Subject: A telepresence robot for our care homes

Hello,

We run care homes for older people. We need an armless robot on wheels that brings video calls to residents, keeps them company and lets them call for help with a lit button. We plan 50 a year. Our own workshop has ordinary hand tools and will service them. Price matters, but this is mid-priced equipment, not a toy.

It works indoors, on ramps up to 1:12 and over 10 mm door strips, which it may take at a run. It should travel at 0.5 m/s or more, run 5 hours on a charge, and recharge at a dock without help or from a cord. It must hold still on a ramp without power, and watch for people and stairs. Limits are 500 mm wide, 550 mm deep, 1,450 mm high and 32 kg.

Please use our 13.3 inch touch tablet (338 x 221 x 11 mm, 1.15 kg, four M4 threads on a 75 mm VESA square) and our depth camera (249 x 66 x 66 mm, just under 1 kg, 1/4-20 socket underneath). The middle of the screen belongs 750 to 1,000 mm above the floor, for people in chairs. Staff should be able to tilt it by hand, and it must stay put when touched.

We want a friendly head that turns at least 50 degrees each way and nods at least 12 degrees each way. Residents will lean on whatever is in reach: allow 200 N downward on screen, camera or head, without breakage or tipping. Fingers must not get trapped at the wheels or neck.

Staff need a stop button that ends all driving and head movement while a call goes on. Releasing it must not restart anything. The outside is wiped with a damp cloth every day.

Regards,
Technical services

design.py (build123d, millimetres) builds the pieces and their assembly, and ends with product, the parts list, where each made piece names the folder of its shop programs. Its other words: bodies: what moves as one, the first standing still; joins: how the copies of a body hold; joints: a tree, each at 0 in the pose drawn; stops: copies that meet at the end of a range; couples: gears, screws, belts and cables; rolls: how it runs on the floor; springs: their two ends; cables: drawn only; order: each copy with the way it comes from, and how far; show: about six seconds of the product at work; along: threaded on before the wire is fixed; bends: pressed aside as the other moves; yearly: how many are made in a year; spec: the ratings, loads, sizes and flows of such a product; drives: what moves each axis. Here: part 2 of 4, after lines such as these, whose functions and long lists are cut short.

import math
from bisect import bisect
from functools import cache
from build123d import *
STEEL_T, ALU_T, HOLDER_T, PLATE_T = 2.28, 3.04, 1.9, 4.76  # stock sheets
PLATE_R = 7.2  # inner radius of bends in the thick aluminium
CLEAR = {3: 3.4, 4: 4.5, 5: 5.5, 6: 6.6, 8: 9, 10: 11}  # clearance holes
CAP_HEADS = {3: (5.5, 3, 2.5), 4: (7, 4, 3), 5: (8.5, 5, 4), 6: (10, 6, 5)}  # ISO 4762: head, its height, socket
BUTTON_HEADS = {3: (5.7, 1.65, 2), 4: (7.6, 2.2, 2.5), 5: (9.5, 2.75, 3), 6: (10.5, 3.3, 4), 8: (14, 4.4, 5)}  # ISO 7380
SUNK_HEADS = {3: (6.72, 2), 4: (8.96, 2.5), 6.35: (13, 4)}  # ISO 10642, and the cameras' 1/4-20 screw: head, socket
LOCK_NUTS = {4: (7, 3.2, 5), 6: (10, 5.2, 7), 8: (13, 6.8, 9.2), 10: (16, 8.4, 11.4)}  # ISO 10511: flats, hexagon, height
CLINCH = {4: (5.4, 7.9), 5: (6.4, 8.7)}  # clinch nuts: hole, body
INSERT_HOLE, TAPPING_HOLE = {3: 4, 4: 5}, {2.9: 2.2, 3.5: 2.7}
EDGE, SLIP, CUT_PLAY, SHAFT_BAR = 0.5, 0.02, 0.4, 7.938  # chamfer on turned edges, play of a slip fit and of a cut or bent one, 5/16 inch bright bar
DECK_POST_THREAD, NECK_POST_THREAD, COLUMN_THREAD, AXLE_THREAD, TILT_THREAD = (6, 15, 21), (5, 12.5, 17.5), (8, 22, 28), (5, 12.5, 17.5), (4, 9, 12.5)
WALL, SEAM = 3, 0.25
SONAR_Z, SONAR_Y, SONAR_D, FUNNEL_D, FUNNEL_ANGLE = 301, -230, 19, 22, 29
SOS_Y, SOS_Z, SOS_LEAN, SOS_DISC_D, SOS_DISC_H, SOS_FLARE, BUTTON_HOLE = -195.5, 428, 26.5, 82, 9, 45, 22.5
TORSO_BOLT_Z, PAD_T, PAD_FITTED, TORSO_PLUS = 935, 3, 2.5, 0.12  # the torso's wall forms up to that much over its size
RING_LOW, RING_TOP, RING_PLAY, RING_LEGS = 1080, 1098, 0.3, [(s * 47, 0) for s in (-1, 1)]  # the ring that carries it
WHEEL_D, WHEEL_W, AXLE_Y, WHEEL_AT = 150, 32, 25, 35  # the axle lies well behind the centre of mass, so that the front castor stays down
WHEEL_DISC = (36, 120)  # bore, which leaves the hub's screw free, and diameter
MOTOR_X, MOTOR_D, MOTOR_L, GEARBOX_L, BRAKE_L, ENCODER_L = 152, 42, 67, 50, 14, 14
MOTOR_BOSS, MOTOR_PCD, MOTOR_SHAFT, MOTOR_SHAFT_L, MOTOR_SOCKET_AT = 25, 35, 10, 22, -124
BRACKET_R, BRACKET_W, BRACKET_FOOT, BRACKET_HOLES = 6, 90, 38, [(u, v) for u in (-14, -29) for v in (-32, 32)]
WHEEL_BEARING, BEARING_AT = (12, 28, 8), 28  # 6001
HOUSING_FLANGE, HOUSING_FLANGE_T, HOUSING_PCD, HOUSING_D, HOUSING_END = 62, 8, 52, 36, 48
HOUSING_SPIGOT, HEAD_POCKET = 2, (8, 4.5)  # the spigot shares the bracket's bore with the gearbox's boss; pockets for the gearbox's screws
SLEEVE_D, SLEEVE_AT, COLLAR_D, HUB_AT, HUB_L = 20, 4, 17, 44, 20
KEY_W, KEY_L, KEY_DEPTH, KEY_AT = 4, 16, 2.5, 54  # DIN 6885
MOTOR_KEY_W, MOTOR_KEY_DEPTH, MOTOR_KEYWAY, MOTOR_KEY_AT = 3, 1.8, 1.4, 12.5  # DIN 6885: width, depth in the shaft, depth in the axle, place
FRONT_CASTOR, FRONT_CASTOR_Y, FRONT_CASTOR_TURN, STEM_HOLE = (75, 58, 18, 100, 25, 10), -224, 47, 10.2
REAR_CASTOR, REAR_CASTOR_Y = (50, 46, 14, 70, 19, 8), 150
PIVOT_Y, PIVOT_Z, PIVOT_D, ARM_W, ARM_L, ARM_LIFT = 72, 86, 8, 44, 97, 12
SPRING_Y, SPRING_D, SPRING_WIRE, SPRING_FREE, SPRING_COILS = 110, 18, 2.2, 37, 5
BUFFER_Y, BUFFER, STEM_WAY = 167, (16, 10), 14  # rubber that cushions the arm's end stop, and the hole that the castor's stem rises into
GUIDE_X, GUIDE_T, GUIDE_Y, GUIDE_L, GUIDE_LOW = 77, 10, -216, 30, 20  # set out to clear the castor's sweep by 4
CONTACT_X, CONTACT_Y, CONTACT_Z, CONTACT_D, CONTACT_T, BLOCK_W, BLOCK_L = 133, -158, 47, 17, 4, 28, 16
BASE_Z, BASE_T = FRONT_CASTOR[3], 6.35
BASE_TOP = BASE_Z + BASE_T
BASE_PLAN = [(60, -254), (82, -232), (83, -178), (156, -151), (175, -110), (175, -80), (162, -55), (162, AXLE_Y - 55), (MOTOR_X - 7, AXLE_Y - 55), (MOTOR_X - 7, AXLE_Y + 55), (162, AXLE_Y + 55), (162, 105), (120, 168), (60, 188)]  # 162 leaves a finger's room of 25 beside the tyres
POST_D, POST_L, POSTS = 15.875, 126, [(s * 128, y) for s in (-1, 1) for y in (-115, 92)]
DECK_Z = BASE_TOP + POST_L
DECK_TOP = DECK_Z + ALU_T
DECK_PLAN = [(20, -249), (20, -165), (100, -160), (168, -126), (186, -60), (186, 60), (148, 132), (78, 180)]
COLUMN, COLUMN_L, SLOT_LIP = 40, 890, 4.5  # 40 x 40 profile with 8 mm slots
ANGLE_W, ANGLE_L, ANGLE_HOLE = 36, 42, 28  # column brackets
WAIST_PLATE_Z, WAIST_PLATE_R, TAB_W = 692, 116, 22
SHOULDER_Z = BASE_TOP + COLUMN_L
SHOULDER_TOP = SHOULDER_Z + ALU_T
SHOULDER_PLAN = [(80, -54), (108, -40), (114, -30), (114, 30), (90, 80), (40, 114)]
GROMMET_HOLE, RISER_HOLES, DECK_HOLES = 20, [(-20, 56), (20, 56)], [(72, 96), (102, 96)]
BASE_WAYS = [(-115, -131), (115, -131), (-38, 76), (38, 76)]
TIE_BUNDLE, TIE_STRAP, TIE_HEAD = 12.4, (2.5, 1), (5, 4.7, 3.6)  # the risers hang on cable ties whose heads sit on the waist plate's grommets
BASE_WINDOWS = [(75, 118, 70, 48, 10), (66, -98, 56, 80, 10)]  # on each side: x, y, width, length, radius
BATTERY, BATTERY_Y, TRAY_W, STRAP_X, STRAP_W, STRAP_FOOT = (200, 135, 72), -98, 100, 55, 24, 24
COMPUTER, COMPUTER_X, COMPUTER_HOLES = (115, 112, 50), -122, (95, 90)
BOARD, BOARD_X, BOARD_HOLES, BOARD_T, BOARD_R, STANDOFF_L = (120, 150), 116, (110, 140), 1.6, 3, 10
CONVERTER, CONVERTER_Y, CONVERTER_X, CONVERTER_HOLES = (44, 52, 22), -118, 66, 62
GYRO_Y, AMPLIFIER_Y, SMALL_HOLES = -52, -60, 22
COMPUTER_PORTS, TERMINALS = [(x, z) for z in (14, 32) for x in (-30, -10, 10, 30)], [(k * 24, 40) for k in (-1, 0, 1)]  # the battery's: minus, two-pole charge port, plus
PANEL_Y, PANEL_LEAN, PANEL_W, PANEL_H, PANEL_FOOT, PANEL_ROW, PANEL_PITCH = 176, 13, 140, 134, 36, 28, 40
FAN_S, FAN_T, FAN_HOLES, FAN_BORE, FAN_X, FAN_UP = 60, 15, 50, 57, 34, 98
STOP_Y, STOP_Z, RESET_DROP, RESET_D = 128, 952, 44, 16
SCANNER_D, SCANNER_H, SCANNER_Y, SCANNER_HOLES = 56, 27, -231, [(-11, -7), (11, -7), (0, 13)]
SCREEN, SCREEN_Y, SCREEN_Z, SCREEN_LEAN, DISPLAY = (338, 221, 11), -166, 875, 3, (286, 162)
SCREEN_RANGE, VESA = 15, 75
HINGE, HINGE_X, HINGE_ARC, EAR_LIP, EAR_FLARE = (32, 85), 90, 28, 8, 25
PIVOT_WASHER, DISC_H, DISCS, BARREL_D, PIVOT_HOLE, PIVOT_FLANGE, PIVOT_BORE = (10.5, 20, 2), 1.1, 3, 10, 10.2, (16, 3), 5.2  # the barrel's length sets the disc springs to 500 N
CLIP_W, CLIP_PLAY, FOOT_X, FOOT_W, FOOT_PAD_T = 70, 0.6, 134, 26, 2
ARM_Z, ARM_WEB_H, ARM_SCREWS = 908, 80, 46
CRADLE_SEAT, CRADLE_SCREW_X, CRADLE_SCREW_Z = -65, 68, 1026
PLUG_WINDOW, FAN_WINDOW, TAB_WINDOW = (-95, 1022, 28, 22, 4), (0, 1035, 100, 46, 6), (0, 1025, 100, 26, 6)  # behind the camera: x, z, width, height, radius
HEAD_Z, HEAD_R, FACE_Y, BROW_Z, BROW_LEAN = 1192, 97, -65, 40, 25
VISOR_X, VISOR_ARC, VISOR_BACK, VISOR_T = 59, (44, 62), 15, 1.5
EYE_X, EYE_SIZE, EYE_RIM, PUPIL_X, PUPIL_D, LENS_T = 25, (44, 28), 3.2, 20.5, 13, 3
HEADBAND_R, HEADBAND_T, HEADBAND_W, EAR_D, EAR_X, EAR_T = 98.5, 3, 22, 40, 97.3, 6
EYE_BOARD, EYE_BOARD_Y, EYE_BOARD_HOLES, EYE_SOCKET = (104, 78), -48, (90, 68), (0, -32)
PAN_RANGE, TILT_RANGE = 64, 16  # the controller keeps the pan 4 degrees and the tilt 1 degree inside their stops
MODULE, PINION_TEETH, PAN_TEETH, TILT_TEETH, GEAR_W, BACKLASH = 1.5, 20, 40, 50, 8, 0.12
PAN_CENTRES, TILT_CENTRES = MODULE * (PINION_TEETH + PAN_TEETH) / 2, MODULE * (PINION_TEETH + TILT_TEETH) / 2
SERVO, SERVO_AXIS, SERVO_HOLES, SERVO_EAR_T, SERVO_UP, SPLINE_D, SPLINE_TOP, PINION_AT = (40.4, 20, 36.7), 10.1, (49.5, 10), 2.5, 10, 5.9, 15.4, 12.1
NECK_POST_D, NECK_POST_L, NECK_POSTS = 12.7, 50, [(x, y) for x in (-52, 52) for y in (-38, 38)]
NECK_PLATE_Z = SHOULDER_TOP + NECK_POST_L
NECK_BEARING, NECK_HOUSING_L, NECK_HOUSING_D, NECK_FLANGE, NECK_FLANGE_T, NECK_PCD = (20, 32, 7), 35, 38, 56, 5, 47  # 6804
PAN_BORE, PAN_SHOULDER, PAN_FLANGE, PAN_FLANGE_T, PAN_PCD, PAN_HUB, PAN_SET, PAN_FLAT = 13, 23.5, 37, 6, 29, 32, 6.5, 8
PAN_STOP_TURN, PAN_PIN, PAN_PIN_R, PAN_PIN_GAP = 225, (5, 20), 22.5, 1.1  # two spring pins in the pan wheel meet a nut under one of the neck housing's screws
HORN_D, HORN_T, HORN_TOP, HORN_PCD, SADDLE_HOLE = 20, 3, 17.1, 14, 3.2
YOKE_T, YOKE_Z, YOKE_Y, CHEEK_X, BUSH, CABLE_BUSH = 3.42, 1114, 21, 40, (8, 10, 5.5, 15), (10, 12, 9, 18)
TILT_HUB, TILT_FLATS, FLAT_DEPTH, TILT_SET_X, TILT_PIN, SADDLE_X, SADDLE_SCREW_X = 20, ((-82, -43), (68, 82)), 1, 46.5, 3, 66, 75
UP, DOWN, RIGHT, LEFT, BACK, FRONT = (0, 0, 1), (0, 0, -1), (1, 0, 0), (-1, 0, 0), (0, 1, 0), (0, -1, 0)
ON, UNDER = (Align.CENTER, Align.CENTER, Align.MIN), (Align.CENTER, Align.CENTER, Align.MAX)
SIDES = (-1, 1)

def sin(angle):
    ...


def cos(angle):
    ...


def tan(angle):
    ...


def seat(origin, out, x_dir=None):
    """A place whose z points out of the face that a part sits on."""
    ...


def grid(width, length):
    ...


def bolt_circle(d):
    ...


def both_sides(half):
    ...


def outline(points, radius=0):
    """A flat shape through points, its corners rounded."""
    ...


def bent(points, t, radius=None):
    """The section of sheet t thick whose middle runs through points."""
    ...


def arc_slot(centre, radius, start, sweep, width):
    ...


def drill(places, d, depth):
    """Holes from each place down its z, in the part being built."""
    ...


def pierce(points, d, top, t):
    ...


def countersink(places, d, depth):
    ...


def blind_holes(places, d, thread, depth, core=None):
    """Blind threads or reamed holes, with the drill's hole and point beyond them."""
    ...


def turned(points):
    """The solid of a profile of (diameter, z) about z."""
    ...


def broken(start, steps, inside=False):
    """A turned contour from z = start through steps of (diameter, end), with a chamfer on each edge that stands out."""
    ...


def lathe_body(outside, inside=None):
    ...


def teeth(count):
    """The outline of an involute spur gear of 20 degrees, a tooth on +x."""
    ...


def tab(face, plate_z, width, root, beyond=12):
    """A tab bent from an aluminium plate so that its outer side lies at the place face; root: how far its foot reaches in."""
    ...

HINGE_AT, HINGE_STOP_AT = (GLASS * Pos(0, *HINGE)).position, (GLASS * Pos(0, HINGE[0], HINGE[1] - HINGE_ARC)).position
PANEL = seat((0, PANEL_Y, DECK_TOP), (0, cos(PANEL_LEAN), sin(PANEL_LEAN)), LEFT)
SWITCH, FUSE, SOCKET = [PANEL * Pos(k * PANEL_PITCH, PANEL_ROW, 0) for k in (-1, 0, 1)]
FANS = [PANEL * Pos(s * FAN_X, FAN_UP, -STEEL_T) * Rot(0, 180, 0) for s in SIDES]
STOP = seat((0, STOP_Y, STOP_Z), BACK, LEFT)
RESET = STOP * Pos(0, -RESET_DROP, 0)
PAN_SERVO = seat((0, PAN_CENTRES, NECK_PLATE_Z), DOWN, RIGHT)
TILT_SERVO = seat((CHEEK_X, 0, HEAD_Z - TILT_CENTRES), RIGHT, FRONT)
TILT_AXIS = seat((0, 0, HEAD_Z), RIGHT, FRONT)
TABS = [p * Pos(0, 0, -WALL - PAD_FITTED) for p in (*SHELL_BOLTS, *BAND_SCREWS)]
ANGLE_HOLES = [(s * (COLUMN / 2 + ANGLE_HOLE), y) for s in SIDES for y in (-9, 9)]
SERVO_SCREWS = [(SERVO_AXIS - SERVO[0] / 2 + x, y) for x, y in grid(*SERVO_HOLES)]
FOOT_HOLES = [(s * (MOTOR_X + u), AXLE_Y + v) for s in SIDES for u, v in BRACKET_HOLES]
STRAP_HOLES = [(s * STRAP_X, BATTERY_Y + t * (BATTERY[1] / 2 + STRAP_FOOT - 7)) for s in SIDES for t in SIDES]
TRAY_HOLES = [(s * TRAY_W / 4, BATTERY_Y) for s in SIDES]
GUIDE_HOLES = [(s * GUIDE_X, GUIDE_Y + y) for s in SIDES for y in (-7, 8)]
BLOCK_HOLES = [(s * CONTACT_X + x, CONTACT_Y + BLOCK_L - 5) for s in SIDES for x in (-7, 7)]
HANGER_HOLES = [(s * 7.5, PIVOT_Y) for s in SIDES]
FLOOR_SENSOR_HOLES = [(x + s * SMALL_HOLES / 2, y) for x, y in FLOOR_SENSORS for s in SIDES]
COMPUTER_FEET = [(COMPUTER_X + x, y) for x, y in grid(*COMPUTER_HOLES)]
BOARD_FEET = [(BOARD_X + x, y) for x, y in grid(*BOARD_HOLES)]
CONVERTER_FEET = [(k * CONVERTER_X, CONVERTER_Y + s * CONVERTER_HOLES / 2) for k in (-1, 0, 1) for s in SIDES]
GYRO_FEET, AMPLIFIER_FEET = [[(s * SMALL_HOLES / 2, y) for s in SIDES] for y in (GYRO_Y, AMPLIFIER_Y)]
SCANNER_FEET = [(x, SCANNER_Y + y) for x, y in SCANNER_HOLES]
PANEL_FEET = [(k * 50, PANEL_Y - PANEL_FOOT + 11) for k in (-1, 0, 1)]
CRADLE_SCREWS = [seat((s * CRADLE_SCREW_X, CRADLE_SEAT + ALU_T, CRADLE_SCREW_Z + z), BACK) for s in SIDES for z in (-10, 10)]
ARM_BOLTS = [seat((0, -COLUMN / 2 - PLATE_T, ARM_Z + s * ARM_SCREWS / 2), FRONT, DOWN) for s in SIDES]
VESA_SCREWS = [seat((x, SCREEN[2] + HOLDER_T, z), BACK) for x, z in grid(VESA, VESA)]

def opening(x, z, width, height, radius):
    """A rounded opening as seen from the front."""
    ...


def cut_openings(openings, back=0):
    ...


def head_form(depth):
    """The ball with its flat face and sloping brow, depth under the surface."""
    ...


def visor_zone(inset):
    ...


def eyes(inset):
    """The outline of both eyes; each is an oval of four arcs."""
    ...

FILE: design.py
def make_visor():
    with BuildPart() as visor:
        add(head_form(0))
        add(head_form(VISOR_T - 0.05), mode=Mode.SUBTRACT)
        add(visor_zone(0.2), mode=Mode.INTERSECT)
    return visor.part


def make_eye_rim():
    """Frames the lens, and shuts in the light behind it; z = 0 is the face."""
    with BuildPart() as rim:
        extrude(eyes(0), 1.2, dir=UP)
        extrude(eyes(1.1), EYE_BOARD_Y - FACE_Y - 2.5, dir=DOWN)
        extrude(Plane.XY.offset(0.6 - LENS_T) * eyes(EYE_RIM), 2 * LENS_T, dir=UP, mode=Mode.SUBTRACT)
        extrude(eyes(EYE_RIM + 1.2), 30, dir=DOWN, mode=Mode.SUBTRACT)
    return rim.part


def make_eye_lens():
    with BuildPart() as lens:
        extrude(eyes(EYE_RIM + 0.2), LENS_T, dir=UP)
        pierce([(s * PUPIL_X, 0) for s in SIDES], 6, LENS_T, LENS_T)
    return lens.part


def make_pupil():
    with BuildPart() as pupil:
        with BuildSketch(Plane.XZ):
            with BuildLine():
                Polyline((PUPIL_D / 2, 0.8), (PUPIL_D / 2, 0), (2.9, 0), (2.9, -LENS_T), (0, -LENS_T), (0, 2.5))
                TangentArc((0, 2.5), (PUPIL_D / 2, 0.8), tangent=RIGHT)
            make_face()
        revolve(axis=Axis.Z)
    return pupil.part


def make_headband():
    ears = [seat((s * (EAR_X + EAR_T), 0, 0), (s, 0, 0)) for s in SIDES]
    with BuildPart() as band:
        with BuildSketch(Plane.XY):
            with Locations((HEADBAND_R + HEADBAND_T / 2, 0)):
                RectangleRounded(HEADBAND_T, HEADBAND_W, 1)
        revolve(axis=Axis.Y, revolution_arc=-180)
        with Locations(*ears):
            add(turned([(0, -EAR_T), (EAR_D, -EAR_T), (EAR_D, -3), (EAR_D - 10, 0), (0, 0)]))
        drill(ears, CLEAR[4], EAR_T)
        drill(ears, 8.4, 2.5)
    return band.part


def bare_board(size, holes):
    with BuildPart() as board:
        extrude(opening(0, 0, *size, BOARD_R), BOARD_T)
        pierce(grid(*holes), 3.2, BOARD_T, BOARD_T)
    return board.part


def make_eye_board():
    return bare_board(EYE_BOARD, EYE_BOARD_HOLES)


def make_controller_board():
    return bare_board(BOARD, BOARD_HOLES)


# ======== Frame


def make_base_plate():
    with BuildPart() as plate:
        extrude(Plane.XY.offset(BASE_Z) * outline(both_sides(BASE_PLAN), 8), BASE_T, dir=UP)
        for points, d in (([(0, FRONT_CASTOR_Y)], STEM_HOLE), ([(0, REAR_CASTOR_Y - 2)], STEM_WAY), ([(0, 0)], CLEAR[8]), (POSTS, CLEAR[6]), ([*GUIDE_HOLES, *BLOCK_HOLES], 3.9), ([(0, SPRING_Y)], 6),
                          ([*FOOT_HOLES, *STRAP_HOLES, *HANGER_HOLES], 5), (FLOOR_SENSOR_HOLES, 3), (TRAY_HOLES, 3)):
            pierce(points, d, BASE_TOP, BASE_T)
        # Ways for the leads of motors, contacts and floor sensors
        pierce(BASE_WAYS, GROMMET_HOLE, BASE_TOP, BASE_T)
        # Windows for air, behind the column and under the battery's tray
        for x, *sizes in BASE_WINDOWS:
            for s in SIDES:
                extrude(Plane.XY.offset(BASE_Z) * opening(s * x, *sizes), BASE_T, mode=Mode.SUBTRACT)
    return plate.part


DECK_POST_OUT, NECK_POST_OUT = broken(0, [(POST_D, POST_L)]), broken(0, [(NECK_POST_D, NECK_POST_L)])


def post(outside, thread):
    with BuildPart() as rod:
        add(lathe_body(outside))
        blind_holes([seat((0, 0, outside[-1][1]), UP), seat((0, 0, 0), DOWN)], *thread)
    return rod.part


def make_deck_post():
    return post(DECK_POST_OUT, DECK_POST_THREAD)


def make_neck_post():
    return post(NECK_POST_OUT, NECK_POST_THREAD)


def add_tabs(faces, plate_z, root):
    for face in faces:
        add(tab(face, plate_z, TAB_W, root))
    drill(faces, CLINCH[5][0], ALU_T)


def column_ways(top, around=True):
    """The column's opening, its brackets' holes and the two cable ways beside it."""
    if around:
        extrude(Plane.XY.offset(top) * opening(0, 0, COLUMN + 1, COLUMN + 1, 2), ALU_T, dir=DOWN, mode=Mode.SUBTRACT)
    pierce(ANGLE_HOLES, CLEAR[5], top, ALU_T)
    pierce(RISER_HOLES, GROMMET_HOLE, top, ALU_T)


def make_deck():
    with BuildPart() as deck:
        extrude(Plane.XY.offset(DECK_Z) * outline(both_sides(DECK_PLAN), 12), ALU_T, dir=UP)
        add_tabs(TABS[:4], DECK_Z, 24)
        column_ways(DECK_TOP)
        for points, d in ((POSTS, CLEAR[6]), (DECK_HOLES, GROMMET_HOLE), (COMPUTER_FEET, CLEAR[3]), (PANEL_FEET, CLEAR[4]), ([*BOARD_FEET, *CONVERTER_FEET, *GYRO_FEET], 3)):
            pierce(points, d, DECK_TOP, ALU_T)
        countersink([seat((x, y, DECK_Z), DOWN) for x, y in SCANNER_FEET], 3, ALU_T)
    return deck.part


def make_waist_plate():
    with BuildPart() as plate:
        with BuildSketch(Plane.XY.offset(WAIST_PLATE_Z)):
            Circle(WAIST_PLATE_R)
            # Air ways
            with Locations(*grid(124, 110)):
                Circle(22, mode=Mode.SUBTRACT)
        extrude(amount=ALU_T)
        add_tabs([*TABS[4:8], *TABS[12:]], WAIST_PLATE_Z, 22)
        column_ways(WAIST_PLATE_Z + ALU_T)
        pierce(AMPLIFIER_FEET, 3, WAIST_PLATE_Z + ALU_T, ALU_T)
    return plate.part


def make_shoulder_plate():
    front = seat((0, CRADLE_SEAT, CRADLE_SCREW_Z), FRONT)
    with BuildPart() as plate:
        extrude(Plane.XY.offset(SHOULDER_Z) * outline(both_sides(SHOULDER_PLAN)), ALU_T, dir=UP)
        add_tabs(TABS[8:12], SHOULDER_Z, 22)
        add(tab(front, SHOULDER_Z, 2 * SHOULDER_PLAN[0][0], 16, 19))
        drill(CRADLE_SCREWS, CLEAR[4], ALU_T)
        cut_openings([TAB_WINDOW])
        add(tab(STOP, SHOULDER_Z, 54, 18, RESET_DROP + 16))
        drill([STOP], BUTTON_HOLE, ALU_T)
        drill([RESET], RESET_D + 0.2, ALU_T)
        column_ways(SHOULDER_TOP, around=False)
        pierce([(0, 0)], CLEAR[8], SHOULDER_TOP, ALU_T)
        pierce(NECK_POSTS, CLEAR[5], SHOULDER_TOP, ALU_T)
    return plate.part


def column_section():
    """The profile's outline with its four slots, and its corner cells."""
    h = COLUMN / 2
    side = [(h, h - 2), (h - 2, h), (4.1, h), (4.1, h - SLOT_LIP), (10, h - SLOT_LIP), (10, 12.6), (5.2, 7.8), (-5.2, 7.8), (-10, 12.6), (-10, h - SLOT_LIP), (-4.1, h - SLOT_LIP), (-4.1, h)]
    cell = [(12.4, 12.4), (17.6, 12.4), (17.6, 16.6), (16.6, 17.6), (12.4, 17.6)]
    turns = [(1, 0), (0, 1), (-1, 0), (0, -1)]
    return [(x * c - y * s, x * s + y * c) for c, s in turns for x, y in side], [[(x * c - y * s, x * s + y * c) for x, y in cell] for c, s in turns]


def make_column():
    rim, cells = column_section()
    with BuildPart() as column:
        with BuildSketch():
            add(outline(rim))
            for cell in cells:
                add(outline(cell), mode=Mode.SUBTRACT)
        extrude(amount=COLUMN_L)
        blind_holes([seat((0, 0, COLUMN_L), UP), seat((0, 0, 0), DOWN)], *COLUMN_THREAD)
    return column.part


def make_column_bracket():
    """Its back lies on the column at x = 0, its top under a plate at z = 0."""
    h = STEEL_T / 2
    with BuildPart() as bracket:
        extrude(Plane.XZ * bent([(h, -ANGLE_L), (h, -h), (ANGLE_L, -h)], STEEL_T), ANGLE_W / 2, both=True)
        fillet(bracket.edges().filter_by(Axis.X).group_by(Axis.Z)[0] + bracket.edges().filter_by(Axis.Z).group_by(Axis.X)[-1], 4)
        drill([seat((STEEL_T, 0, -ANGLE_HOLE), RIGHT)], CLEAR[6], STEEL_T)
        pierce([(x - COLUMN / 2, y) for x, y in ANGLE_HOLES[2:]], CLINCH[5][0], 0, STEEL_T)
    return bracket.part


def make_battery_tray():
    x, z = BATTERY[0] / 2 + 0.5 + STEEL_T / 2, STEEL_T / 2
    with BuildPart() as tray:
        extrude(Plane.XZ * bent([(-x, 22), (-x, z), (x, z), (x, 22)], STEEL_T), TRAY_W / 2, both=True)
        fillet(tray.edges().filter_by(Axis.X).group_by(Axis.Z)[-1], 4)
        countersink([(x, 0, STEEL_T) for x, _ in TRAY_HOLES], 3, STEEL_T)
    return tray.part


def make_battery_strap():
    y, foot, low = BATTERY[1] / 2 + 0.5 + STEEL_T / 2, BATTERY[1] / 2 + STRAP_FOOT + 1, STEEL_T / 2
    high = STEEL_T + BATTERY[2] + PAD_FITTED + low
    with BuildPart() as strap:
        extrude(Plane.YZ * bent([(-foot, low), (-y, low), (-y, high), (y, high), (y, low), (foot, low)], STEEL_T), STRAP_W / 2, both=True)
        ends = strap.edges().filter_by(Axis.Z).group_by(Axis.Y)
        fillet(ends[0] + ends[-1], 4)
        pierce([(0, y - BATTERY_Y) for _, y in STRAP_HOLES[:2]], CLEAR[5], STEEL_T, STEEL_T)
    return strap.part


def rubber_strip(width, length, t):
    with BuildPart() as strip:
        extrude(opening(0, 0, width, length, 2), t)
    return strip.part


def make_strap_pad():
    return rubber_strip(STRAP_W, BATTERY[1] - 15, PAD_T)


def make_rear_panel():
    h = STEEL_T / 2
    at = lambda up: tuple((PANEL * Pos(0, up, -h)).position)[1:]
    knee = (at(0)[0] - (DECK_TOP + h - at(0)[1]) * tan(PANEL_LEAN), DECK_TOP + h)
    with BuildPart() as panel:
        extrude(Plane.YZ * bent([(PANEL_Y - PANEL_FOOT, DECK_TOP + h), knee, at(PANEL_H)], STEEL_T), PANEL_W / 2, both=True)
        fillet(panel.edges().filter_by(lambda e: abs(e.length - STEEL_T) < 0.01 and e.center().Z > DECK_TOP + 100), 5)
        pierce(PANEL_FEET, CLINCH[4][0], DECK_TOP + STEEL_T, STEEL_T)
        for place, d in ((SWITCH, 23), (FUSE, 15.2), (SOCKET, 16.2)):
            drill([place], d, STEEL_T)
        for fan in FANS:
            drill([fan], FAN_BORE - 2, STEEL_T)
            drill([fan * Pos(x, y, 0) for x, y in grid(FAN_HOLES, FAN_HOLES)], CLINCH[4][0], STEEL_T)
    return panel.part


# ======== Wheel drives; z runs outward from the gearbox's face and x points down


def make_motor_bracket():
    """The gearbox's own boss and bolt circle set the thin webs round the bore."""
    h, top = PLATE_T / 2, WHEEL_D / 2 - BASE_TOP
    with BuildPart() as bracket:
        extrude(Plane.XZ * bent([(32, h), (top - h, h), (top - h, -BRACKET_FOOT)], PLATE_T, BRACKET_R), BRACKET_W / 2, both=True)
        fillet(bracket.edges().filter_by(Axis.Z).group_by(Axis.X)[-1], 25)
        fillet(bracket.edges().filter_by(Axis.X).group_by(Axis.Z)[0], 5)
        for points, d in (([(0, 0)], MOTOR_BOSS), (bolt_circle(MOTOR_PCD), CLEAR[4]), (bolt_circle(HOUSING_PCD), 4)):
            pierce(points, d, PLATE_T, PLATE_T)
        drill([seat((top, v, u), RIGHT) for u, v in BRACKET_HOLES], CLEAR[5], PLATE_T)
    return bracket.part


HOUSING_OUT = broken(PLATE_T - HOUSING_SPIGOT, [(MOTOR_BOSS - 2 * SLIP, PLATE_T), (HOUSING_FLANGE, PLATE_T + HOUSING_FLANGE_T), (HOUSING_D, HOUSING_END)])
HOUSING_IN = broken(PLATE_T - HOUSING_SPIGOT, [(SLEEVE_D + 2, BEARING_AT), (WHEEL_BEARING[1], HOUSING_END)], inside=True)
HOUSING_GROOVE = (29.4, HUB_AT, 1.3)  # DIN 472: diameter, start, width
HEAD_POCKETS = [seat((x, y, PLATE_T), DOWN) for x, y in bolt_circle(MOTOR_PCD)]
AXLE_OUT = broken(SLEEVE_AT, [(SLEEVE_D, BEARING_AT - 2), (COLLAR_D, BEARING_AT), (WHEEL_BEARING[0], HUB_AT + HUB_L - 0.5)])
AXLE_BORE, KEYWAY_END, RUN_OUT = MOTOR_SHAFT_L + 1 - SLEEVE_AT, MOTOR_KEY_AT + KEY_L / 2 + 0.5, 4


def make_bearing_housing():
    d, start, width = HOUSING_GROOVE
    pocket, deep = HEAD_POCKET
    with BuildPart() as housing:
        add(lathe_body(HOUSING_OUT, HOUSING_IN))
        drill([(0, 0, start + width)], d, width)
        pierce(bolt_circle(HOUSING_PCD), CLEAR[4], PLATE_T + HOUSING_FLANGE_T, HOUSING_FLANGE_T)
        with Locations(*HEAD_POCKETS):
            add(turned([(0, 0), (pocket, 0), (pocket, -deep), (0, -deep - pocket / 2 / tan(59))]), mode=Mode.SUBTRACT)
    return housing.part


def key_seat(shaft, width, depth, at):
    """A closed keyway on the +x side of the shaft being built."""
    extrude(Plane((shaft / 2 - depth, 0, at), x_dir=UP, z_dir=RIGHT) * opening(0, 0, KEY_L, width, width / 2), width, dir=RIGHT, mode=Mode.SUBTRACT)


def make_axle():
    with BuildPart() as axle:
        add(lathe_body(AXLE_OUT))
        blind_holes([seat((0, 0, SLEEVE_AT), DOWN)], MOTOR_SHAFT + SLIP, AXLE_BORE, AXLE_BORE + 1, MOTOR_SHAFT - 0.2)
        with Locations((0, 0, SLEEVE_AT)):
            Cone(MOTOR_SHAFT / 2 + EDGE, MOTOR_SHAFT / 2 - EDGE, 2 * EDGE, align=ON, mode=Mode.SUBTRACT)
        # Keyway for the gearbox's shaft; it runs out into a cross hole
        with Locations((0, 0, SLEEVE_AT)):
            Box(MOTOR_SHAFT / 2 + MOTOR_KEYWAY, MOTOR_KEY_W, KEYWAY_END - SLEEVE_AT, align=(Align.MIN, Align.CENTER, Align.MIN), mode=Mode.SUBTRACT)
        drill([seat((SLEEVE_D / 2, 0, KEYWAY_END), RIGHT)], RUN_OUT, SLEEVE_D / 2)
        blind_holes([seat((0, 0, AXLE_OUT[-1][1]), UP)], *AXLE_THREAD)
        key_seat(WHEEL_BEARING[0], KEY_W, KEY_DEPTH, KEY_AT)
    return axle.part


def make_wheel_disc():
    """Closes the holes in the wheel's centre to fingers."""
    return make_ring(*WHEEL_DISC, HOLDER_T)


# ======== Rear castor's arm


def channel(width, web_z, side):
    """A steel U along y, its web's outside at web_z and its walls cut to the outline side."""
    x, far = (width - STEEL_T) / 2, 2 * PIVOT_Z - web_z
    z = web_z + math.copysign(STEEL_T / 2, far - web_z)
    with BuildPart() as u:
        extrude(Plane.XZ * bent([(-x, far), (-x, z), (x, z), (x, far)], STEEL_T), 200, both=True)
        extrude(Plane.YZ * side, width, both=True, mode=Mode.INTERSECT)
        drill([seat((width, PIVOT_Y, PIVOT_Z), RIGHT)], PIVOT_D, 2 * width)
    return u.part


def make_castor_arm():
    floor, tail = REAR_CASTOR[3], PIVOT_Y + ARM_L
    stop = PIVOT_Z + (BASE_Z - PIVOT_Z - ARM_L * sin(ARM_LIFT)) / cos(ARM_LIFT)  # the tail meets the base plate at full lift
    with BuildPart() as arm:
        add(channel(ARM_W, floor, outline([(PIVOT_Y - 14, floor - 1), (tail, floor - 1), (tail, stop), (PIVOT_Y + 10, PIVOT_Z + 10), (PIVOT_Y - 8, PIVOT_Z + 10), (PIVOT_Y - 14, PIVOT_Z + 4)])))
        pierce([(0, REAR_CASTOR_Y)], CLEAR[8], floor + STEEL_T, STEEL_T)
        extrude(Plane.XY.offset(floor) * opening(0, SPRING_Y - 2, 9, 14, 4.5), STEEL_T, mode=Mode.SUBTRACT)
    return arm.part


def make_castor_hanger():
    y, z = PIVOT_Y, PIVOT_Z
    with BuildPart() as hanger:
        add(channel(ARM_W - 2 * (STEEL_T + CUT_PLAY), BASE_Z, outline([(y - 14, BASE_Z + 1), (y - 14, z - 2), (y - 7, z - 9), (y + 7, z - 9), (y + 14, z - 2), (y + 14, BASE_Z + 1)])))
        pierce(HANGER_HOLES, CLEAR[5], BASE_Z, STEEL_T)
    return hanger.part


PIN_OUT = broken(-ARM_W / 2 - 3.5, [(SHAFT_BAR, ARM_W / 2 + 3.5)])
PIN_GROOVE = (6, ARM_W / 2 + CUT_PLAY, 0.75)  # DIN 6799: diameter, start, width


def make_pivot_pin():
    d, start, width = PIN_GROOVE
    with BuildPart() as pin:
        add(lathe_body(PIN_OUT))
        with BuildSketch(Plane.XY.offset(start), Plane.XY.offset(-start - width)):
            Circle(PIVOT_D)
            Circle(d / 2, mode=Mode.SUBTRACT)
        extrude(amount=width, mode=Mode.SUBTRACT)
    return pin.part


SPRING_L = BASE_Z - REAR_CASTOR[3] - STEEL_T


def make_castor_spring():
    return make_ring(SPRING_D - 2 * SPRING_WIRE, SPRING_D, SPRING_L)


def make_arm_buffer():
    d, height = BUFFER
    return turned([(0, 0), (d, 0), (0.84 * d, -height), (0, -height)])


# ======== Docking parts under the hem


def make_dock_guide():
    """Hangs from z = 0."""
    h, low = GUIDE_L / 2, GUIDE_LOW - BASE_Z
    with BuildPart() as guide:
        with BuildSketch(Plane.YZ) as side:
            Polygon((-h, 0), (-h, low + 8), (h, low - 4), (h, 0), align=None)
            fillet(side.vertices().sort_by(Axis.Y)[:2], 10)
        extrude(amount=GUIDE_T / 2, both=True)
        fillet(guide.edges().filter_by(lambda e: abs(abs(e.center().X) - GUIDE_T / 2) < 0.01 and e.center().Z < -1), 2.5)
        pierce([(0, y - GUIDE_Y) for _, y in GUIDE_HOLES[:2]], TAPPING_HOLE[3.5], 0, 13)
    return guide.part


def make_contact_block():
    """Hangs from z = 0, its front at y = 0."""
    z = CONTACT_Z - BASE_Z
    with BuildPart() as block:
        side = [(0, z - 10), (8, z - 10), (8, z + 12), (BLOCK_L, z + 22), (BLOCK_L, 0), (4, 0), (4, z + 30), (0, z + 24)]
        extrude(Plane.YZ * outline(side), BLOCK_W / 2, both=True)
        fillet(block.edges().filter_by(Axis.Y).group_by(Axis.Z)[0], 3)
        drill([seat((0, 0, z), FRONT)], CLEAR[4], 8)
        pierce([(x + CONTACT_X, y - CONTACT_Y) for x, y in BLOCK_HOLES[:2]], TAPPING_HOLE[3.5], 0, 13)
    return block.part


CONTACT_OUT = broken(0, [(CONTACT_D, CONTACT_T)])


def make_charge_contact():
    with BuildPart() as contact:
        add(lathe_body(CONTACT_OUT))
        countersink([(0, 0, CONTACT_T)], 4, CONTACT_T)
    return contact.part


# ======== Screen mount


def make_screen_arm():
    """Bolted to the column; its two arms reach out through the torso."""
    x, y, low, high = HINGE_X - PLATE_T / 2, -COLUMN / 2 - PLATE_T / 2, ARM_Z - ARM_WEB_H / 2, ARM_Z + ARM_WEB_H / 2
    top, under, nose = HINGE_AT.Z + 10, HINGE_STOP_AT.Z - 9, HINGE_AT.Y - 11
    side = [(0, low), (0, high), (-34, high), (-55, top), (nose + 5, top), (nose, top - 5), (nose, under + 5), (nose + 5, under), (-80, under), (-34, low)]
    with BuildPart() as arm:
        extrude(Plane.XY.offset(low) * bent([(-x, nose - 5), (-x, y), (x, y), (x, nose - 5)], PLATE_T, PLATE_R), top - low, dir=UP)
        extrude(Plane.YZ * outline(side), 2 * HINGE_X, both=True, mode=Mode.INTERSECT)
        drill(ARM_BOLTS, CLEAR[6], PLATE_T)
        drill([seat((s * HINGE_X, at.Y, at.Z), (s, 0, 0)) for at in (HINGE_AT, HINGE_STOP_AT) for s in SIDES], CLINCH[5][0], PLATE_T)
    return arm.part


def make_screen_holder():
    """A plate behind the tablet with clips over its edges, two feet, and two ears for the pivots."""
    t, back, half = HOLDER_T, SCREEN[2], SCREEN[1] / 2
    y, ear_x, edge, bar = back + t / 2, HINGE_X + PIVOT_WASHER[2] + t / 2, half - 6, FOOT_X + FOOT_W / 2
    ear_low, ear_high, ear_end = HINGE[1] - HINGE_ARC - 12, HINGE[1] + 15, HINGE[0] + 15
    with BuildPart() as holder:
        with BuildSketch(Plane.XZ.offset(-back)):
            add(outline(both_sides([(bar, -edge), (bar, 20 - edge), (HINGE_X - 6, 40 - edge), (HINGE_X - 6, edge)])))
            RectangleRounded(50, 110, 10, mode=Mode.SUBTRACT)
        extrude(amount=-t)
        for x, width, z in (*[(0, CLIP_W, s * (half + CLIP_PLAY + t / 2)) for s in SIDES], *[(s * FOOT_X, FOOT_W, -half - FOOT_PAD_T - t / 2) for s in SIDES]):
            extrude(Plane.YZ.offset(x) * bent([(y, math.copysign(edge - 2, z)), (y, z), (0, z)], t), width / 2, both=True)
        for s in SIDES:
            extrude(Plane.XY.offset(ear_low) * bent([(s * (HINGE_X - 8), y), (s * ear_x, y), (s * ear_x, ear_end)], t), ear_high - ear_low, dir=UP)
        fillet(holder.edges().filter_by(Axis.X).group_by(Axis.Y)[-1], 6)
        # Flared lips lead the ears over the arms' washers
        for s in SIDES:
            flare = [(s * ear_x, ear_end - 2), (s * ear_x, ear_end + 2), (s * (ear_x + EAR_LIP * sin(EAR_FLARE)), ear_end + 2 + EAR_LIP * cos(EAR_FLARE))]
            extrude(Plane.XY.offset(HINGE[1]) * bent(flare, t), 8, both=True)
        drill(VESA_SCREWS, CLEAR[4], t)
        drill([seat((2 * HINGE_X, *HINGE), RIGHT)], PIVOT_HOLE, 4 * HINGE_X)
        play = math.degrees(CUT_PLAY / 2 / HINGE_ARC)
        extrude(Plane.YZ * arc_slot(HINGE, HINGE_ARC, -90 - SCREEN_LEAN + play, SCREEN_RANGE - 2 * play, CAP_HEADS[5][0] + CUT_PLAY), 2 * HINGE_X, both=True, mode=Mode.SUBTRACT)
    return holder.part


# Outward from the arm: nylon washer, ear, nylon washer, steel washer, disc springs
EAR_FACE = PIVOT_WASHER[2] + HOLDER_T
DISCS_AT = EAR_FACE + 2 * PIVOT_WASHER[2]
BARREL_L = DISCS_AT + DISCS * DISC_H
PIVOT_BUSH_OUT = broken(0, [(BARREL_D, BARREL_L), (PIVOT_FLANGE[0], BARREL_L + PIVOT_FLANGE[1])])


def make_pivot_bush():
    """Screwed down tight on the arm."""
    with BuildPart() as bush:
        add(lathe_body(PIVOT_BUSH_OUT))
        pierce([(0, 0)], PIVOT_BORE, PIVOT_BUSH_OUT[-1][1], PIVOT_BUSH_OUT[-1][1])
    return bush.part


def make_foot_pad():
    return rubber_strip(FOOT_W, SCREEN[2] + 1, FOOT_PAD_T)


# ======== Pan and tilt


def servo_window(place, t):
    extrude(Plane(place) * opening(SERVO_AXIS - SERVO[0] / 2, 0, SERVO[0] + 2 * CUT_PLAY, SERVO[1] + 2 * CUT_PLAY, 0.8), -t, dir=Plane(place).z_dir, mode=Mode.SUBTRACT)
    drill([place * Pos(x, y, 0) for x, y in SERVO_SCREWS], 3, t)


def make_neck_plate():
    top = NECK_PLATE_Z + PLATE_T
    with BuildPart() as plate:
        extrude(Plane.XY.offset(NECK_PLATE_Z) * outline(both_sides([(62, -48), (62, 48), (44, 63)]), 6), PLATE_T, dir=UP)
        for points, d in (([(0, 0)], NECK_HOUSING_D + CUT_PLAY), (NECK_POSTS, CLEAR[5]), ([*bolt_circle(NECK_PCD), *RING_LEGS], 4)):
            pierce(points, d, top, PLATE_T)
        servo_window(PAN_SERVO, PLATE_T)
    return plate.part


NECK_OUT = broken(0, [(NECK_HOUSING_D, PLATE_T), (NECK_FLANGE, PLATE_T + NECK_FLANGE_T), (NECK_HOUSING_D, NECK_HOUSING_L)])
NECK_IN = broken(0, [(NECK_BEARING[1], NECK_BEARING[2]), (NECK_BEARING[1] - 4, NECK_HOUSING_L - NECK_BEARING[2]), (NECK_BEARING[1], NECK_HOUSING_L)], inside=True)
# Shaft and wheel count from the neck plate's underside
PAN_LOW, PAN_TOP = -PINION_AT - GEAR_W, YOKE_Z - NECK_PLATE_Z

PAN_SHAFT_OUT = broken(PAN_LOW, [(NECK_BEARING[0], NECK_HOUSING_L), (PAN_SHOULDER, PAN_TOP - PAN_FLANGE_T), (PAN_FLANGE, PAN_TOP)])
PAN_SHAFT_IN = broken(PAN_LOW, [(PAN_BORE, PAN_TOP)], inside=True)
PAN_WHEEL_OUT = broken(PAN_LOW, [(MODULE * (PAN_TEETH + 2), -PINION_AT), (PAN_HUB, -1.5), (PAN_SHOULDER, 0)])
PAN_WHEEL_IN = broken(PAN_LOW, [(NECK_BEARING[0] + SLIP, 0)], inside=True)
PAN_PIN_TURN = PAN_RANGE + math.degrees(math.asin((LOCK_NUTS[4][0] + PAN_PIN[0]) / 2 / PAN_PIN_R))
PAN_PINS = [Rot(0, 0, PAN_STOP_TURN + s * PAN_PIN_TURN) * Pos(PAN_PIN_R, 0, -PINION_AT) for s in SIDES]
# Shaft and wheel count from the head's centre
TILT_LOW, TILT_GEAR = CHEEK_X + 1.1, CHEEK_X + PINION_AT
TILT_SHAFT_OUT = broken(-EAR_X, [(SHAFT_BAR, EAR_X)])
TILT_WHEEL_OUT = broken(TILT_LOW, [(TILT_HUB, TILT_GEAR), (MODULE * (TILT_TEETH + 2), TILT_GEAR + GEAR_W)])
TILT_WHEEL_IN = broken(TILT_LOW, [(BUSH[0], TILT_GEAR + GEAR_W)], inside=True)
# The pinion counts from the servo's ears
PINION_OUT = broken(PINION_AT, [(MODULE * (PINION_TEETH + 2), PINION_AT + GEAR_W)])
PINION_BORE = HORN_D + 0.1  # centres it on the servo's disc horn
PINION_IN = [(PINION_BORE + 2 * EDGE, PINION_AT), (PINION_BORE, PINION_AT + EDGE), (PINION_BORE, HORN_TOP)]


def make_neck_housing():
    with BuildPart() as housing:
        add(lathe_body(NECK_OUT, NECK_IN))
        pierce(bolt_circle(NECK_PCD), CLEAR[4], PLATE_T + NECK_FLANGE_T, NECK_FLANGE_T)
    return housing.part


def make_pan_shaft():
    with BuildPart() as shaft:
        add(lathe_body(PAN_SHAFT_OUT, PAN_SHAFT_IN))
        pierce(bolt_circle(PAN_PCD), 3, PAN_TOP, PAN_FLANGE_T)
        with Locations((NECK_BEARING[0] / 2 - FLAT_DEPTH, 0, -PAN_SET)):
            Box(5, 20, PAN_FLAT, align=(Align.MIN, Align.CENTER, Align.CENTER), mode=Mode.SUBTRACT)
    return shaft.part


def cut_teeth(count, low):
    """Hobs the rim that starts at low in the part being built."""
    with BuildSketch(Plane.XY.offset(low)) as gaps:
        Circle(MODULE * count)
        add(teeth(count), mode=Mode.SUBTRACT)
    extrude(gaps.sketch, GEAR_W, dir=UP, mode=Mode.SUBTRACT)


def make_pan_wheel():
    with BuildPart() as wheel:
        add(lathe_body(PAN_WHEEL_OUT, PAN_WHEEL_IN))
        cut_teeth(PAN_TEETH, PAN_LOW)
        drill([seat((PAN_HUB / 2, 0, -PAN_SET), RIGHT)], 4, PAN_HUB / 2)
        drill(PAN_PINS, PAN_PIN[0], GEAR_W)
    return wheel.part


def make_tilt_wheel():
    with BuildPart() as wheel:
        add(lathe_body(TILT_WHEEL_OUT, TILT_WHEEL_IN))
        cut_teeth(TILT_TEETH, TILT_GEAR)
        drill([seat((TILT_HUB / 2, 0, TILT_SET_X), RIGHT)], TILT_PIN, TILT_HUB)
    return wheel.part


@cache
def make_pinion():
    with BuildPart() as pinion:
        add(lathe_body(PINION_OUT, [*PINION_IN, (CLEAR[6], HORN_TOP), (CLEAR[6], PINION_AT + GEAR_W)]))
        cut_teeth(PINION_TEETH, PINION_AT)
        pierce(bolt_circle(HORN_PCD), CLEAR[3], PINION_AT + GEAR_W, GEAR_W)
    return pinion.part


def make_yoke():
    x, z, servo_z = CHEEK_X - YOKE_T / 2, YOKE_Z + YOKE_T / 2, HEAD_Z - TILT_CENTRES
    side = [(-YOKE_Y, YOKE_Z - 1), (YOKE_Y, YOKE_Z - 1), (YOKE_Y, YOKE_Z + 8), (41, servo_z - 12), (41, servo_z + 13), (10, HEAD_Z + 11), (-10, HEAD_Z + 11), (-YOKE_Y, servo_z + 13)]
    with BuildPart() as yoke:
        extrude(Plane.XZ * bent([(-x, HEAD_Z + 20), (-x, z), (x, z), (x, HEAD_Z + 20)], YOKE_T), 50, both=True)
        extrude(Plane.YZ * outline(side), 2 * CHEEK_X, both=True, mode=Mode.INTERSECT)
        pierce([(0, 0)], CABLE_BUSH[1], YOKE_Z + YOKE_T, YOKE_T)
        pierce(bolt_circle(PAN_PCD), CLEAR[3], YOKE_Z + YOKE_T, YOKE_T)
        drill([TILT_AXIS * Pos(0, 0, CHEEK_X)], BUSH[1], 2 * CHEEK_X)
        servo_window(TILT_SERVO, YOKE_T)
    return yoke.part


def make_tilt_shaft():
    r = SHAFT_BAR / 2
    with BuildPart() as shaft:
        add(lathe_body(TILT_SHAFT_OUT))
        blind_holes([seat((0, 0, s * EAR_X), (0, 0, s)) for s in SIDES], *TILT_THREAD)
        for low, high in TILT_FLATS:
            with Locations((r - FLAT_DEPTH, 0, low)):
                Box(r, 2 * r, high - low, align=(Align.MIN, Align.CENTER, Align.MIN), mode=Mode.SUBTRACT)
        # The wheel's pin carries the torque and centres the head in the yoke
        drill([seat((r, 0, TILT_SET_X), RIGHT)], TILT_PIN, 2 * r)
        drill([seat((r, 0, s * SADDLE_SCREW_X), RIGHT) for s in SIDES], SADDLE_HOLE, 2 * r)
    return shaft.part


# ======== Bought fasteners and bearings


def hex_socket(flats, top, depth):
    extrude(Plane.XY.offset(top) * outline([(flats / math.sqrt(3) * cos(a), flats / math.sqrt(3) * sin(a)) for a in range(0, 360, 60)]), depth, dir=DOWN, mode=Mode.SUBTRACT)


def shank(d, length):
    return [(0, -length), (0.76 * d, -length), (d, 0.12 * d - length)]


@cache
def make_cap_screw(d, length):
    head, height, flats = CAP_HEADS[d]
    with BuildPart() as screw:
        add(turned([*shank(d, length), (d, 0), (head, 0), (head, 0.9 * height), (head - 0.2 * height, height), (0, height)]))
        hex_socket(flats, height, 0.55 * height)
    return screw.part


@cache
def make_button_screw(d, length):
    head, height, flats = BUTTON_HEADS[d]
    with BuildPart() as screw:
        add(turned([*shank(d, length), (d, 0), (head, 0), (head, 0.15 * height), (0.85 * head, 0.55 * height), (1.25 * flats, height), (0, height)]))
        hex_socket(flats, height, 0.7 * height)
    return screw.part


@cache
def make_sunk_screw(d, length):
    head, flats = SUNK_HEADS[d]
    with BuildPart() as screw:
        add(turned([*shank(d, length), (d, (d - head) / 2), (head, 0), (0, 0)]))
        hex_socket(flats, 0, 0.44 * d)
    return screw.part


@cache
def make_set_screw(d, length):
    with BuildPart() as screw:
        add(turned([*shank(d, length), (d, 0), (0, 0)]))
        hex_socket(d / 2, 0, d / 2)
    return screw.part


@cache
def make_tapping_screw(d, length):
    with BuildPart() as screw:
        add(turned([(0, -length), (0.2 * d, -length), (d, 0.8 * d - length), (d, 0), (1.89 * d, 0), (1.89 * d, 0.48 * d), (1.29 * d, 0.83 * d), (0, 0.83 * d)]))
        with Locations((0, 0, 0.83 * d)):
            Box(d, 0.25 * d, d, mode=Mode.SUBTRACT)
            Box(0.25 * d, d, d, mode=Mode.SUBTRACT)
    return screw.part


@cache
def make_shoulder_screw(d, length, thread, thread_l, head, height, flats):
    with BuildPart() as screw:
        add(turned([*shank(thread, thread_l), (thread, 0), (d, 0), (d, length), (head, length), (head, length + height - 0.4), (head - 0.8, length + height), (0, length + height)]))
        hex_socket(flats, length + height, 0.55 * height)
    return screw.part


@cache
def make_ring(bore, d, height):
    """A washer, sleeve or insert, standing on z = 0."""
    return turned([(bore, 0), (d, 0), (d, height), (bore, height)])


@cache
def make_insert(d, length):
    return turned([(d, 0), (d + 1, 0), (d + 1, -length), (d, -length)])


@cache
def make_nut(d, flats, height, crown=0):
    with BuildPart() as nut:
        with BuildSketch():
            RegularPolygon(flats / 2, 6, major_radius=False)
        extrude(amount=height)
        if crown:
            Cylinder(0.47 * flats, crown, align=ON)
        Cylinder(d / 2, 3 * (height + crown), mode=Mode.SUBTRACT)
    return nut.part


def make_lock_nut(d):
    return make_nut(d, *LOCK_NUTS[d])


@cache
def make_clinch_nut(d):
    hole, body = CLINCH[d]
    return turned([(d, -0.9), (hole, -0.9), (hole, 0), (body, 0), (body, 2), (d, 2)])


@cache
def make_slot_nut():
    with BuildPart() as nut:
        extrude(Plane.YZ.offset(-8) * outline(both_sides([(3.9, 1.2), (3.9, 0), (6.75, 0), (6.75, -4), (4.35, -6.4)])), 22, dir=RIGHT)
        with Locations((11.65, 0, -5.95)):
            Sphere(1.75)
        Cylinder(3, 30, mode=Mode.SUBTRACT)
    return nut.part


@cache
def make_standoff():
    with BuildPart() as standoff:
        with BuildSketch():
            RegularPolygon(2.75, 6, major_radius=False)
        extrude(amount=STANDOFF_L)
        Cylinder(1.5, 6, align=UNDER)
        drill([(0, 0, STANDOFF_L)], 3, 6)
    return standoff.part


@cache
def make_clip(bore, d, t, gap):
    """A circlip or E-clip, open toward -y."""
    with BuildPart() as clip:
        add(make_ring(bore, d, t))
        Box(gap, d, 3 * t, align=(Align.CENTER, Align.MAX, Align.CENTER), mode=Mode.SUBTRACT)
    return clip.part


@cache
def make_disc_spring():
    """DIN 2093 B 20, squeezed from 1.35."""
    return turned([(20, 0), (20, 0.8), (10.2, DISC_H), (10.2, DISC_H - 0.8)])


def make_spring_pin(d, length):
    with BuildPart() as pin:
        Cylinder(d / 2, length, align=UNDER)
        chamfer(pin.edges().filter_by(GeomType.CIRCLE), 0.3)
        pierce([(0, 0)], 0.6 * d, 0, length)
        Box(0.12 * d, d, length, align=(Align.CENTER, Align.MAX, Align.MAX), mode=Mode.SUBTRACT)
    return pin.part


@cache
def make_bearing_ring(sizes, outer):
    bore, d, width = sizes
    race = bore + 0.32 * (d - bore)
    low, high = (race + 0.4, d) if outer else (bore, race)
    with BuildPart() as ring:
        add(make_ring(low, high, width))
        chamfer(ring.edges().filter_by(GeomType.CIRCLE).filter_by(lambda e: abs(2 * e.radius - (d if outer else bore)) < 0.01), 0.3)
    return ring.part


@cache
def make_bush(sizes):
    bore, d, length, flange = sizes
    return turned([(bore, 1), (flange, 1), (flange, 0), (d, 0), (d, 1.8 - length), (d - 0.6, 1 - length), (bore, 1 - length)])


def make_shaft_collar():
    with BuildPart() as collar:
        add(make_ring(BUSH[0], 16, 8))
        drill([seat((8, 0, TILT_SET_X - TILT_LOW), RIGHT)], 4, 8)
    return collar.part


@cache
def make_key(width):
    with BuildPart() as key:
        extrude(opening(0, 0, KEY_L, width, width / 2), width)
    return key.part


@cache
def make_grommet(panel):
    hole = GROMMET_HOLE
    with BuildPart() as grommet:
        add(turned([(hole - 2, 1.5), (hole + 4, 1.5), (hole + 4, 0), (hole - 0.2, 0), (hole - 0.2, -panel - 0.1), (hole + 0.8, -panel - 0.1), (hole - 1, -panel - 4), (hole - 2, -panel - 4)]))
        # Slits between its fingers
        with PolarLocations(hole / 2, 6):
            Box(4, 2, panel + 4, align=UNDER, mode=Mode.SUBTRACT)
    return grommet.part


@cache
def make_cable_tie():
    """Closed round a bundle that runs along y, its tail cut off."""
    r, (width, t), (head_l, head_w, head_h) = TIE_BUNDLE / 2, TIE_STRAP, TIE_HEAD
    with BuildPart() as tie:
        with Locations((-r - t / 2, 0, -r - head_h / 2)):
            Box(head_l, head_w, head_h)
            fillet(tie.edges().filter_by(Axis.Z), head_l / 5)
            fillet(tie.faces().sort_by(Axis.Z)[0].edges(), t / 3)
            Box(2 * t, width + 0.6, head_h, mode=Mode.SUBTRACT)
            Box(t, head_w, head_h)
        with BuildSketch(Plane.XZ):
            Circle(r + t)
            with Locations((-(r + t) / 2, -(r + t) / 2)):
                Rectangle(r + t, r + t)
            Circle(r, mode=Mode.SUBTRACT)
            with Locations((-r / 2, -r / 2)):
                Rectangle(r, r, mode=Mode.SUBTRACT)
        extrude(amount=width / 2, both=True)
    return tie.part


# ======== Bought drives, wheels and castors


@cache
def make_gearbox():
    with BuildPart() as box:
        Cylinder(MOTOR_D / 2, GEARBOX_L, align=UNDER)
        chamfer(box.edges().filter_by(GeomType.CIRCLE), 0.4)
        Cylinder((MOTOR_BOSS - SLIP) / 2, 2.5, align=ON)
        pierce(bolt_circle(MOTOR_PCD), 4, 0, 8)
        drill([(0, 0, 2.5)], MOTOR_SHAFT + 0.2, 10.5)
    return box.part


@cache
def make_motor():
    """With the brake and the encoder on its rear shaft."""
    end = -GEARBOX_L - MOTOR_L - BRAKE_L
    with BuildPart() as motor:
        add(turned([(0, -GEARBOX_L), (MOTOR_D - 0.2, -GEARBOX_L), (MOTOR_D - 0.2, end + BRAKE_L), (MOTOR_D - 2, end + BRAKE_L), (MOTOR_D - 2, end), (MOTOR_D - 4.4, end), (MOTOR_D - 4.4, end - ENCODER_L), (0, end - ENCODER_L)]))
        with Locations((0, MOTOR_D / 2, MOTOR_SOCKET_AT)):
            Box(18, 9, 8)  # eight-way socket
    return motor.part


@cache
def make_motor_shaft():
    with BuildPart() as shaft:
        add(lathe_body(broken(-8, [(MOTOR_SHAFT, MOTOR_SHAFT_L)])))
        key_seat(MOTOR_SHAFT, MOTOR_KEY_W, MOTOR_KEY_DEPTH, MOTOR_KEY_AT)
    return shaft.part


@cache
def make_wheel_centre():
    rim, bore, end, edge = WHEEL_D - 20, WHEEL_BEARING[0] + SLIP, HUB_AT + HUB_L, WHEEL_AT + WHEEL_W
    with BuildPart() as centre:
        add(turned([(bore, HUB_AT), (COLLAR_D, HUB_AT), (COLLAR_D, HOUSING_END + 2), (30, HOUSING_END + 2), (38, end - 8), (rim - 8, end - 8), (rim - 6, WHEEL_AT), (rim, WHEEL_AT),
                    (rim, edge), (rim - 6, edge), (rim - 8, end - 4), (34, end - 4), (28, end), (bore, end)]))
        with Locations((0, 0, HUB_AT)):
            Box(bore / 2 + 1.8, KEY_W, HUB_L, align=(Align.MIN, Align.CENTER, Align.MIN), mode=Mode.SUBTRACT)
        pierce([(41 * cos(a), 41 * sin(a)) for a in range(0, 360, 72)], 28, end, 12)
    return centre.part


@cache
def make_tyre():
    with BuildPart() as tyre:
        add(turned([(WHEEL_D - 20, WHEEL_AT), (WHEEL_D, WHEEL_AT), (WHEEL_D, WHEEL_AT + WHEEL_W), (WHEEL_D - 20, WHEEL_AT + WHEEL_W)]))
        fillet(tyre.edges().filter_by(GeomType.CIRCLE).group_by(SortBy.RADIUS)[-1], 6)
    return tyre.part


def make_castor_stem(sizes):
    stem = sizes[5]
    with BuildPart() as mount:
        add(turned([(0, -26), (stem - 2, -26), (stem - 2, 0), (stem, 0), (stem, stem + 8), (stem - 2, stem + 9), (0, stem + 9)]))
        with BuildSketch():
            RegularPolygon(0.85 * stem, 6, major_radius=False)
        extrude(amount=-4)
    return mount.part


def make_castor_body(sizes):
    d, width, wheel, height, trail, stem = sizes
    gap, axle = width - 2 * wheel - 1, d / 2 - height
    with BuildPart() as body:
        with Locations((0, 0, -4.1)):
            Cylinder(gap / 2 - 0.5, height - 4.1 - 0.3 * d, align=UNDER)
        extrude(Plane.XZ * outline([(0, -8), (trail + 0.3 * d, axle + 0.3 * d), (trail, axle), (0, axle - 0.2 * d)]), gap / 2 - 2, both=True)
        with Locations(seat((trail, 0, axle), BACK)):
            Cylinder(0.44 * d, gap)
            Cylinder(3, width - 8)
        drill([(0, 0, 0)], stem - 1.8, 26.2)
    return body.part


@cache
def make_castor_wheel(sizes):
    """z runs outward from the castor's middle."""
    d, width, wheel = sizes[:3]
    inner, outer = width / 2 - wheel, width / 2
    return turned([(6.2, inner), (d - 6, inner), (d - 6, outer), (d - 12, outer), (d - 15, outer - 1.5), (0.34 * d, outer - 1.5), (0.3 * d, outer), (0, outer), (0, outer - 3.9), (6.2, outer - 3.9)])


@cache
def make_castor_tread(sizes):
    d, width, wheel = sizes[:3]
    with BuildPart() as tread:
        add(turned([(d - 6, width / 2 - wheel), (d, width / 2 - wheel), (d, width / 2), (d - 6, width / 2)]))
        fillet(tread.edges().filter_by(GeomType.CIRCLE).group_by(SortBy.RADIUS)[-1], 2.5)
    return tread.part


@cache
def make_servo_case():
    middle, collar = SERVO_AXIS - SERVO[0] / 2, SERVO_UP + 1.6
    with BuildPart() as case:
        extrude(Plane.XY.offset(SERVO_UP) * opening(middle, 0, *SERVO[:2], 1), -SERVO[2])
        extrude(opening(middle, 0, SERVO_HOLES[0] + 5, SERVO[1], 1.6), SERVO_EAR_T)
        pierce(SERVO_SCREWS, 4.4, SERVO_EAR_T, SERVO_EAR_T)
        Cylinder(6.5, collar, align=ON)
        drill([(0, 0, collar)], SPLINE_D + 0.4, 2)
    return case.part


@cache
def make_servo_output():
    with BuildPart() as output:
        add(turned([(0, SERVO_UP - 0.4), (SPLINE_D, SERVO_UP - 0.4), (SPLINE_D, SPLINE_TOP), (3, SPLINE_TOP), (3, SPLINE_TOP - 4.8), (0, SPLINE_TOP - 4.8)]))
        with Locations((0, 0, SPLINE_TOP)):
            with PolarLocations(SPLINE_D / 2, 25):
                Box(0.6, 0.3, 3.4, align=UNDER, mode=Mode.SUBTRACT)
    return output.part


@cache
def make_servo_horn():
    """Its socket has the output's 25 teeth; it is drawn plain."""
    low = HORN_TOP - HORN_T
    with BuildPart() as horn:
        add(turned([(SPLINE_D, PINION_AT), (9, PINION_AT), (9, low), (HORN_D, low), (HORN_D, HORN_TOP), (3.2, HORN_TOP), (3.2, SPLINE_TOP), (SPLINE_D, SPLINE_TOP)]))
        pierce(bolt_circle(HORN_PCD), 3, HORN_TOP, HORN_T)
    return horn.part


# ======== Bought electrics


def case(width, length, height, radius):
    """A box with round upright corners on z = 0, in the part being built."""
    extrude(opening(0, 0, width, length, radius), height)


def make_battery():
    with BuildPart() as battery:
        Box(*BATTERY, align=ON)
        fillet(battery.edges(), 3)
        with Locations(*[(x, y, BATTERY[2]) for x, y in TERMINALS]):
            Box(14, 14, 6, align=ON)
    return battery.part


def make_computer():
    with BuildPart() as computer:
        case(*COMPUTER, 7)
        fillet(computer.edges().group_by(Axis.Z)[-1], 3)
        drill([seat((x, y, 0), DOWN) for x, y in grid(*COMPUTER_HOLES)], 3, 7)
        with Locations(*[(x, COMPUTER[1] / 2, z) for x, z in COMPUTER_PORTS]):
            Box(13, 4, 6, mode=Mode.SUBTRACT)
        with Locations(*[(x, -COMPUTER[1] / 2, 30) for x in range(-42, 43, 7)]):
            Box(3, 4, 22, mode=Mode.SUBTRACT)  # vents
    return computer.part


@cache
def make_converter():
    with BuildPart() as converter:
        case(*CONVERTER, 3)
        case(16, CONVERTER_HOLES + 10, 3, 4)
        pierce([(0, s * CONVERTER_HOLES / 2) for s in SIDES], CLEAR[3], 3, 3)
        with Locations(*[(x, 0, CONVERTER[2]) for x in range(-15, 16, 6)]):
            Box(3, CONVERTER[1], 8, mode=Mode.SUBTRACT)  # fins
    return converter.part


@cache
def make_module(height):
    """A potted sensor with two ears."""
    with BuildPart() as module:
        case(SMALL_HOLES + 8, 12, 3, 3)
        case(14, 16, height, 2)
        pierce([(s * SMALL_HOLES / 2, 0) for s in SIDES], CLEAR[3], 3, 3)
    return module.part


@cache
def make_cliff_sensor():
    """Its window is in the face that it sits on."""
    with BuildPart() as sensor:
        add(make_module(10))
        drill([seat((0, 0, 0), DOWN)], 6, 1)
    return sensor.part


def make_scanner():
    with BuildPart() as scanner:
        add(turned([(0, 0), (SCANNER_D, 0), (SCANNER_D, 5), (SCANNER_D - 1.5, 6), (SCANNER_D - 1.5, SCANNER_H - 4), (SCANNER_D, SCANNER_H - 3), (SCANNER_D - 2, SCANNER_H), (0, SCANNER_H)]))
        drill([seat((x, y, 0), DOWN) for x, y in SCANNER_HOLES], 3, 6.5)
    return scanner.part


@cache
def make_sonar():
    return turned([(0, WALL + 0.5), (SONAR_D - 1, WALL + 0.5), (SONAR_D, WALL), (SONAR_D, 0), (SONAR_D + 6, 0), (SONAR_D + 6, -3), (SONAR_D, -3), (SONAR_D, -18), (0, -18)])


def make_obstacle_sensor():
    with BuildPart() as sensor:
        case(32, 46, 12, 3)
        pierce([(0, -5), (0, 5)], 8, 12, 2)
    return sensor.part
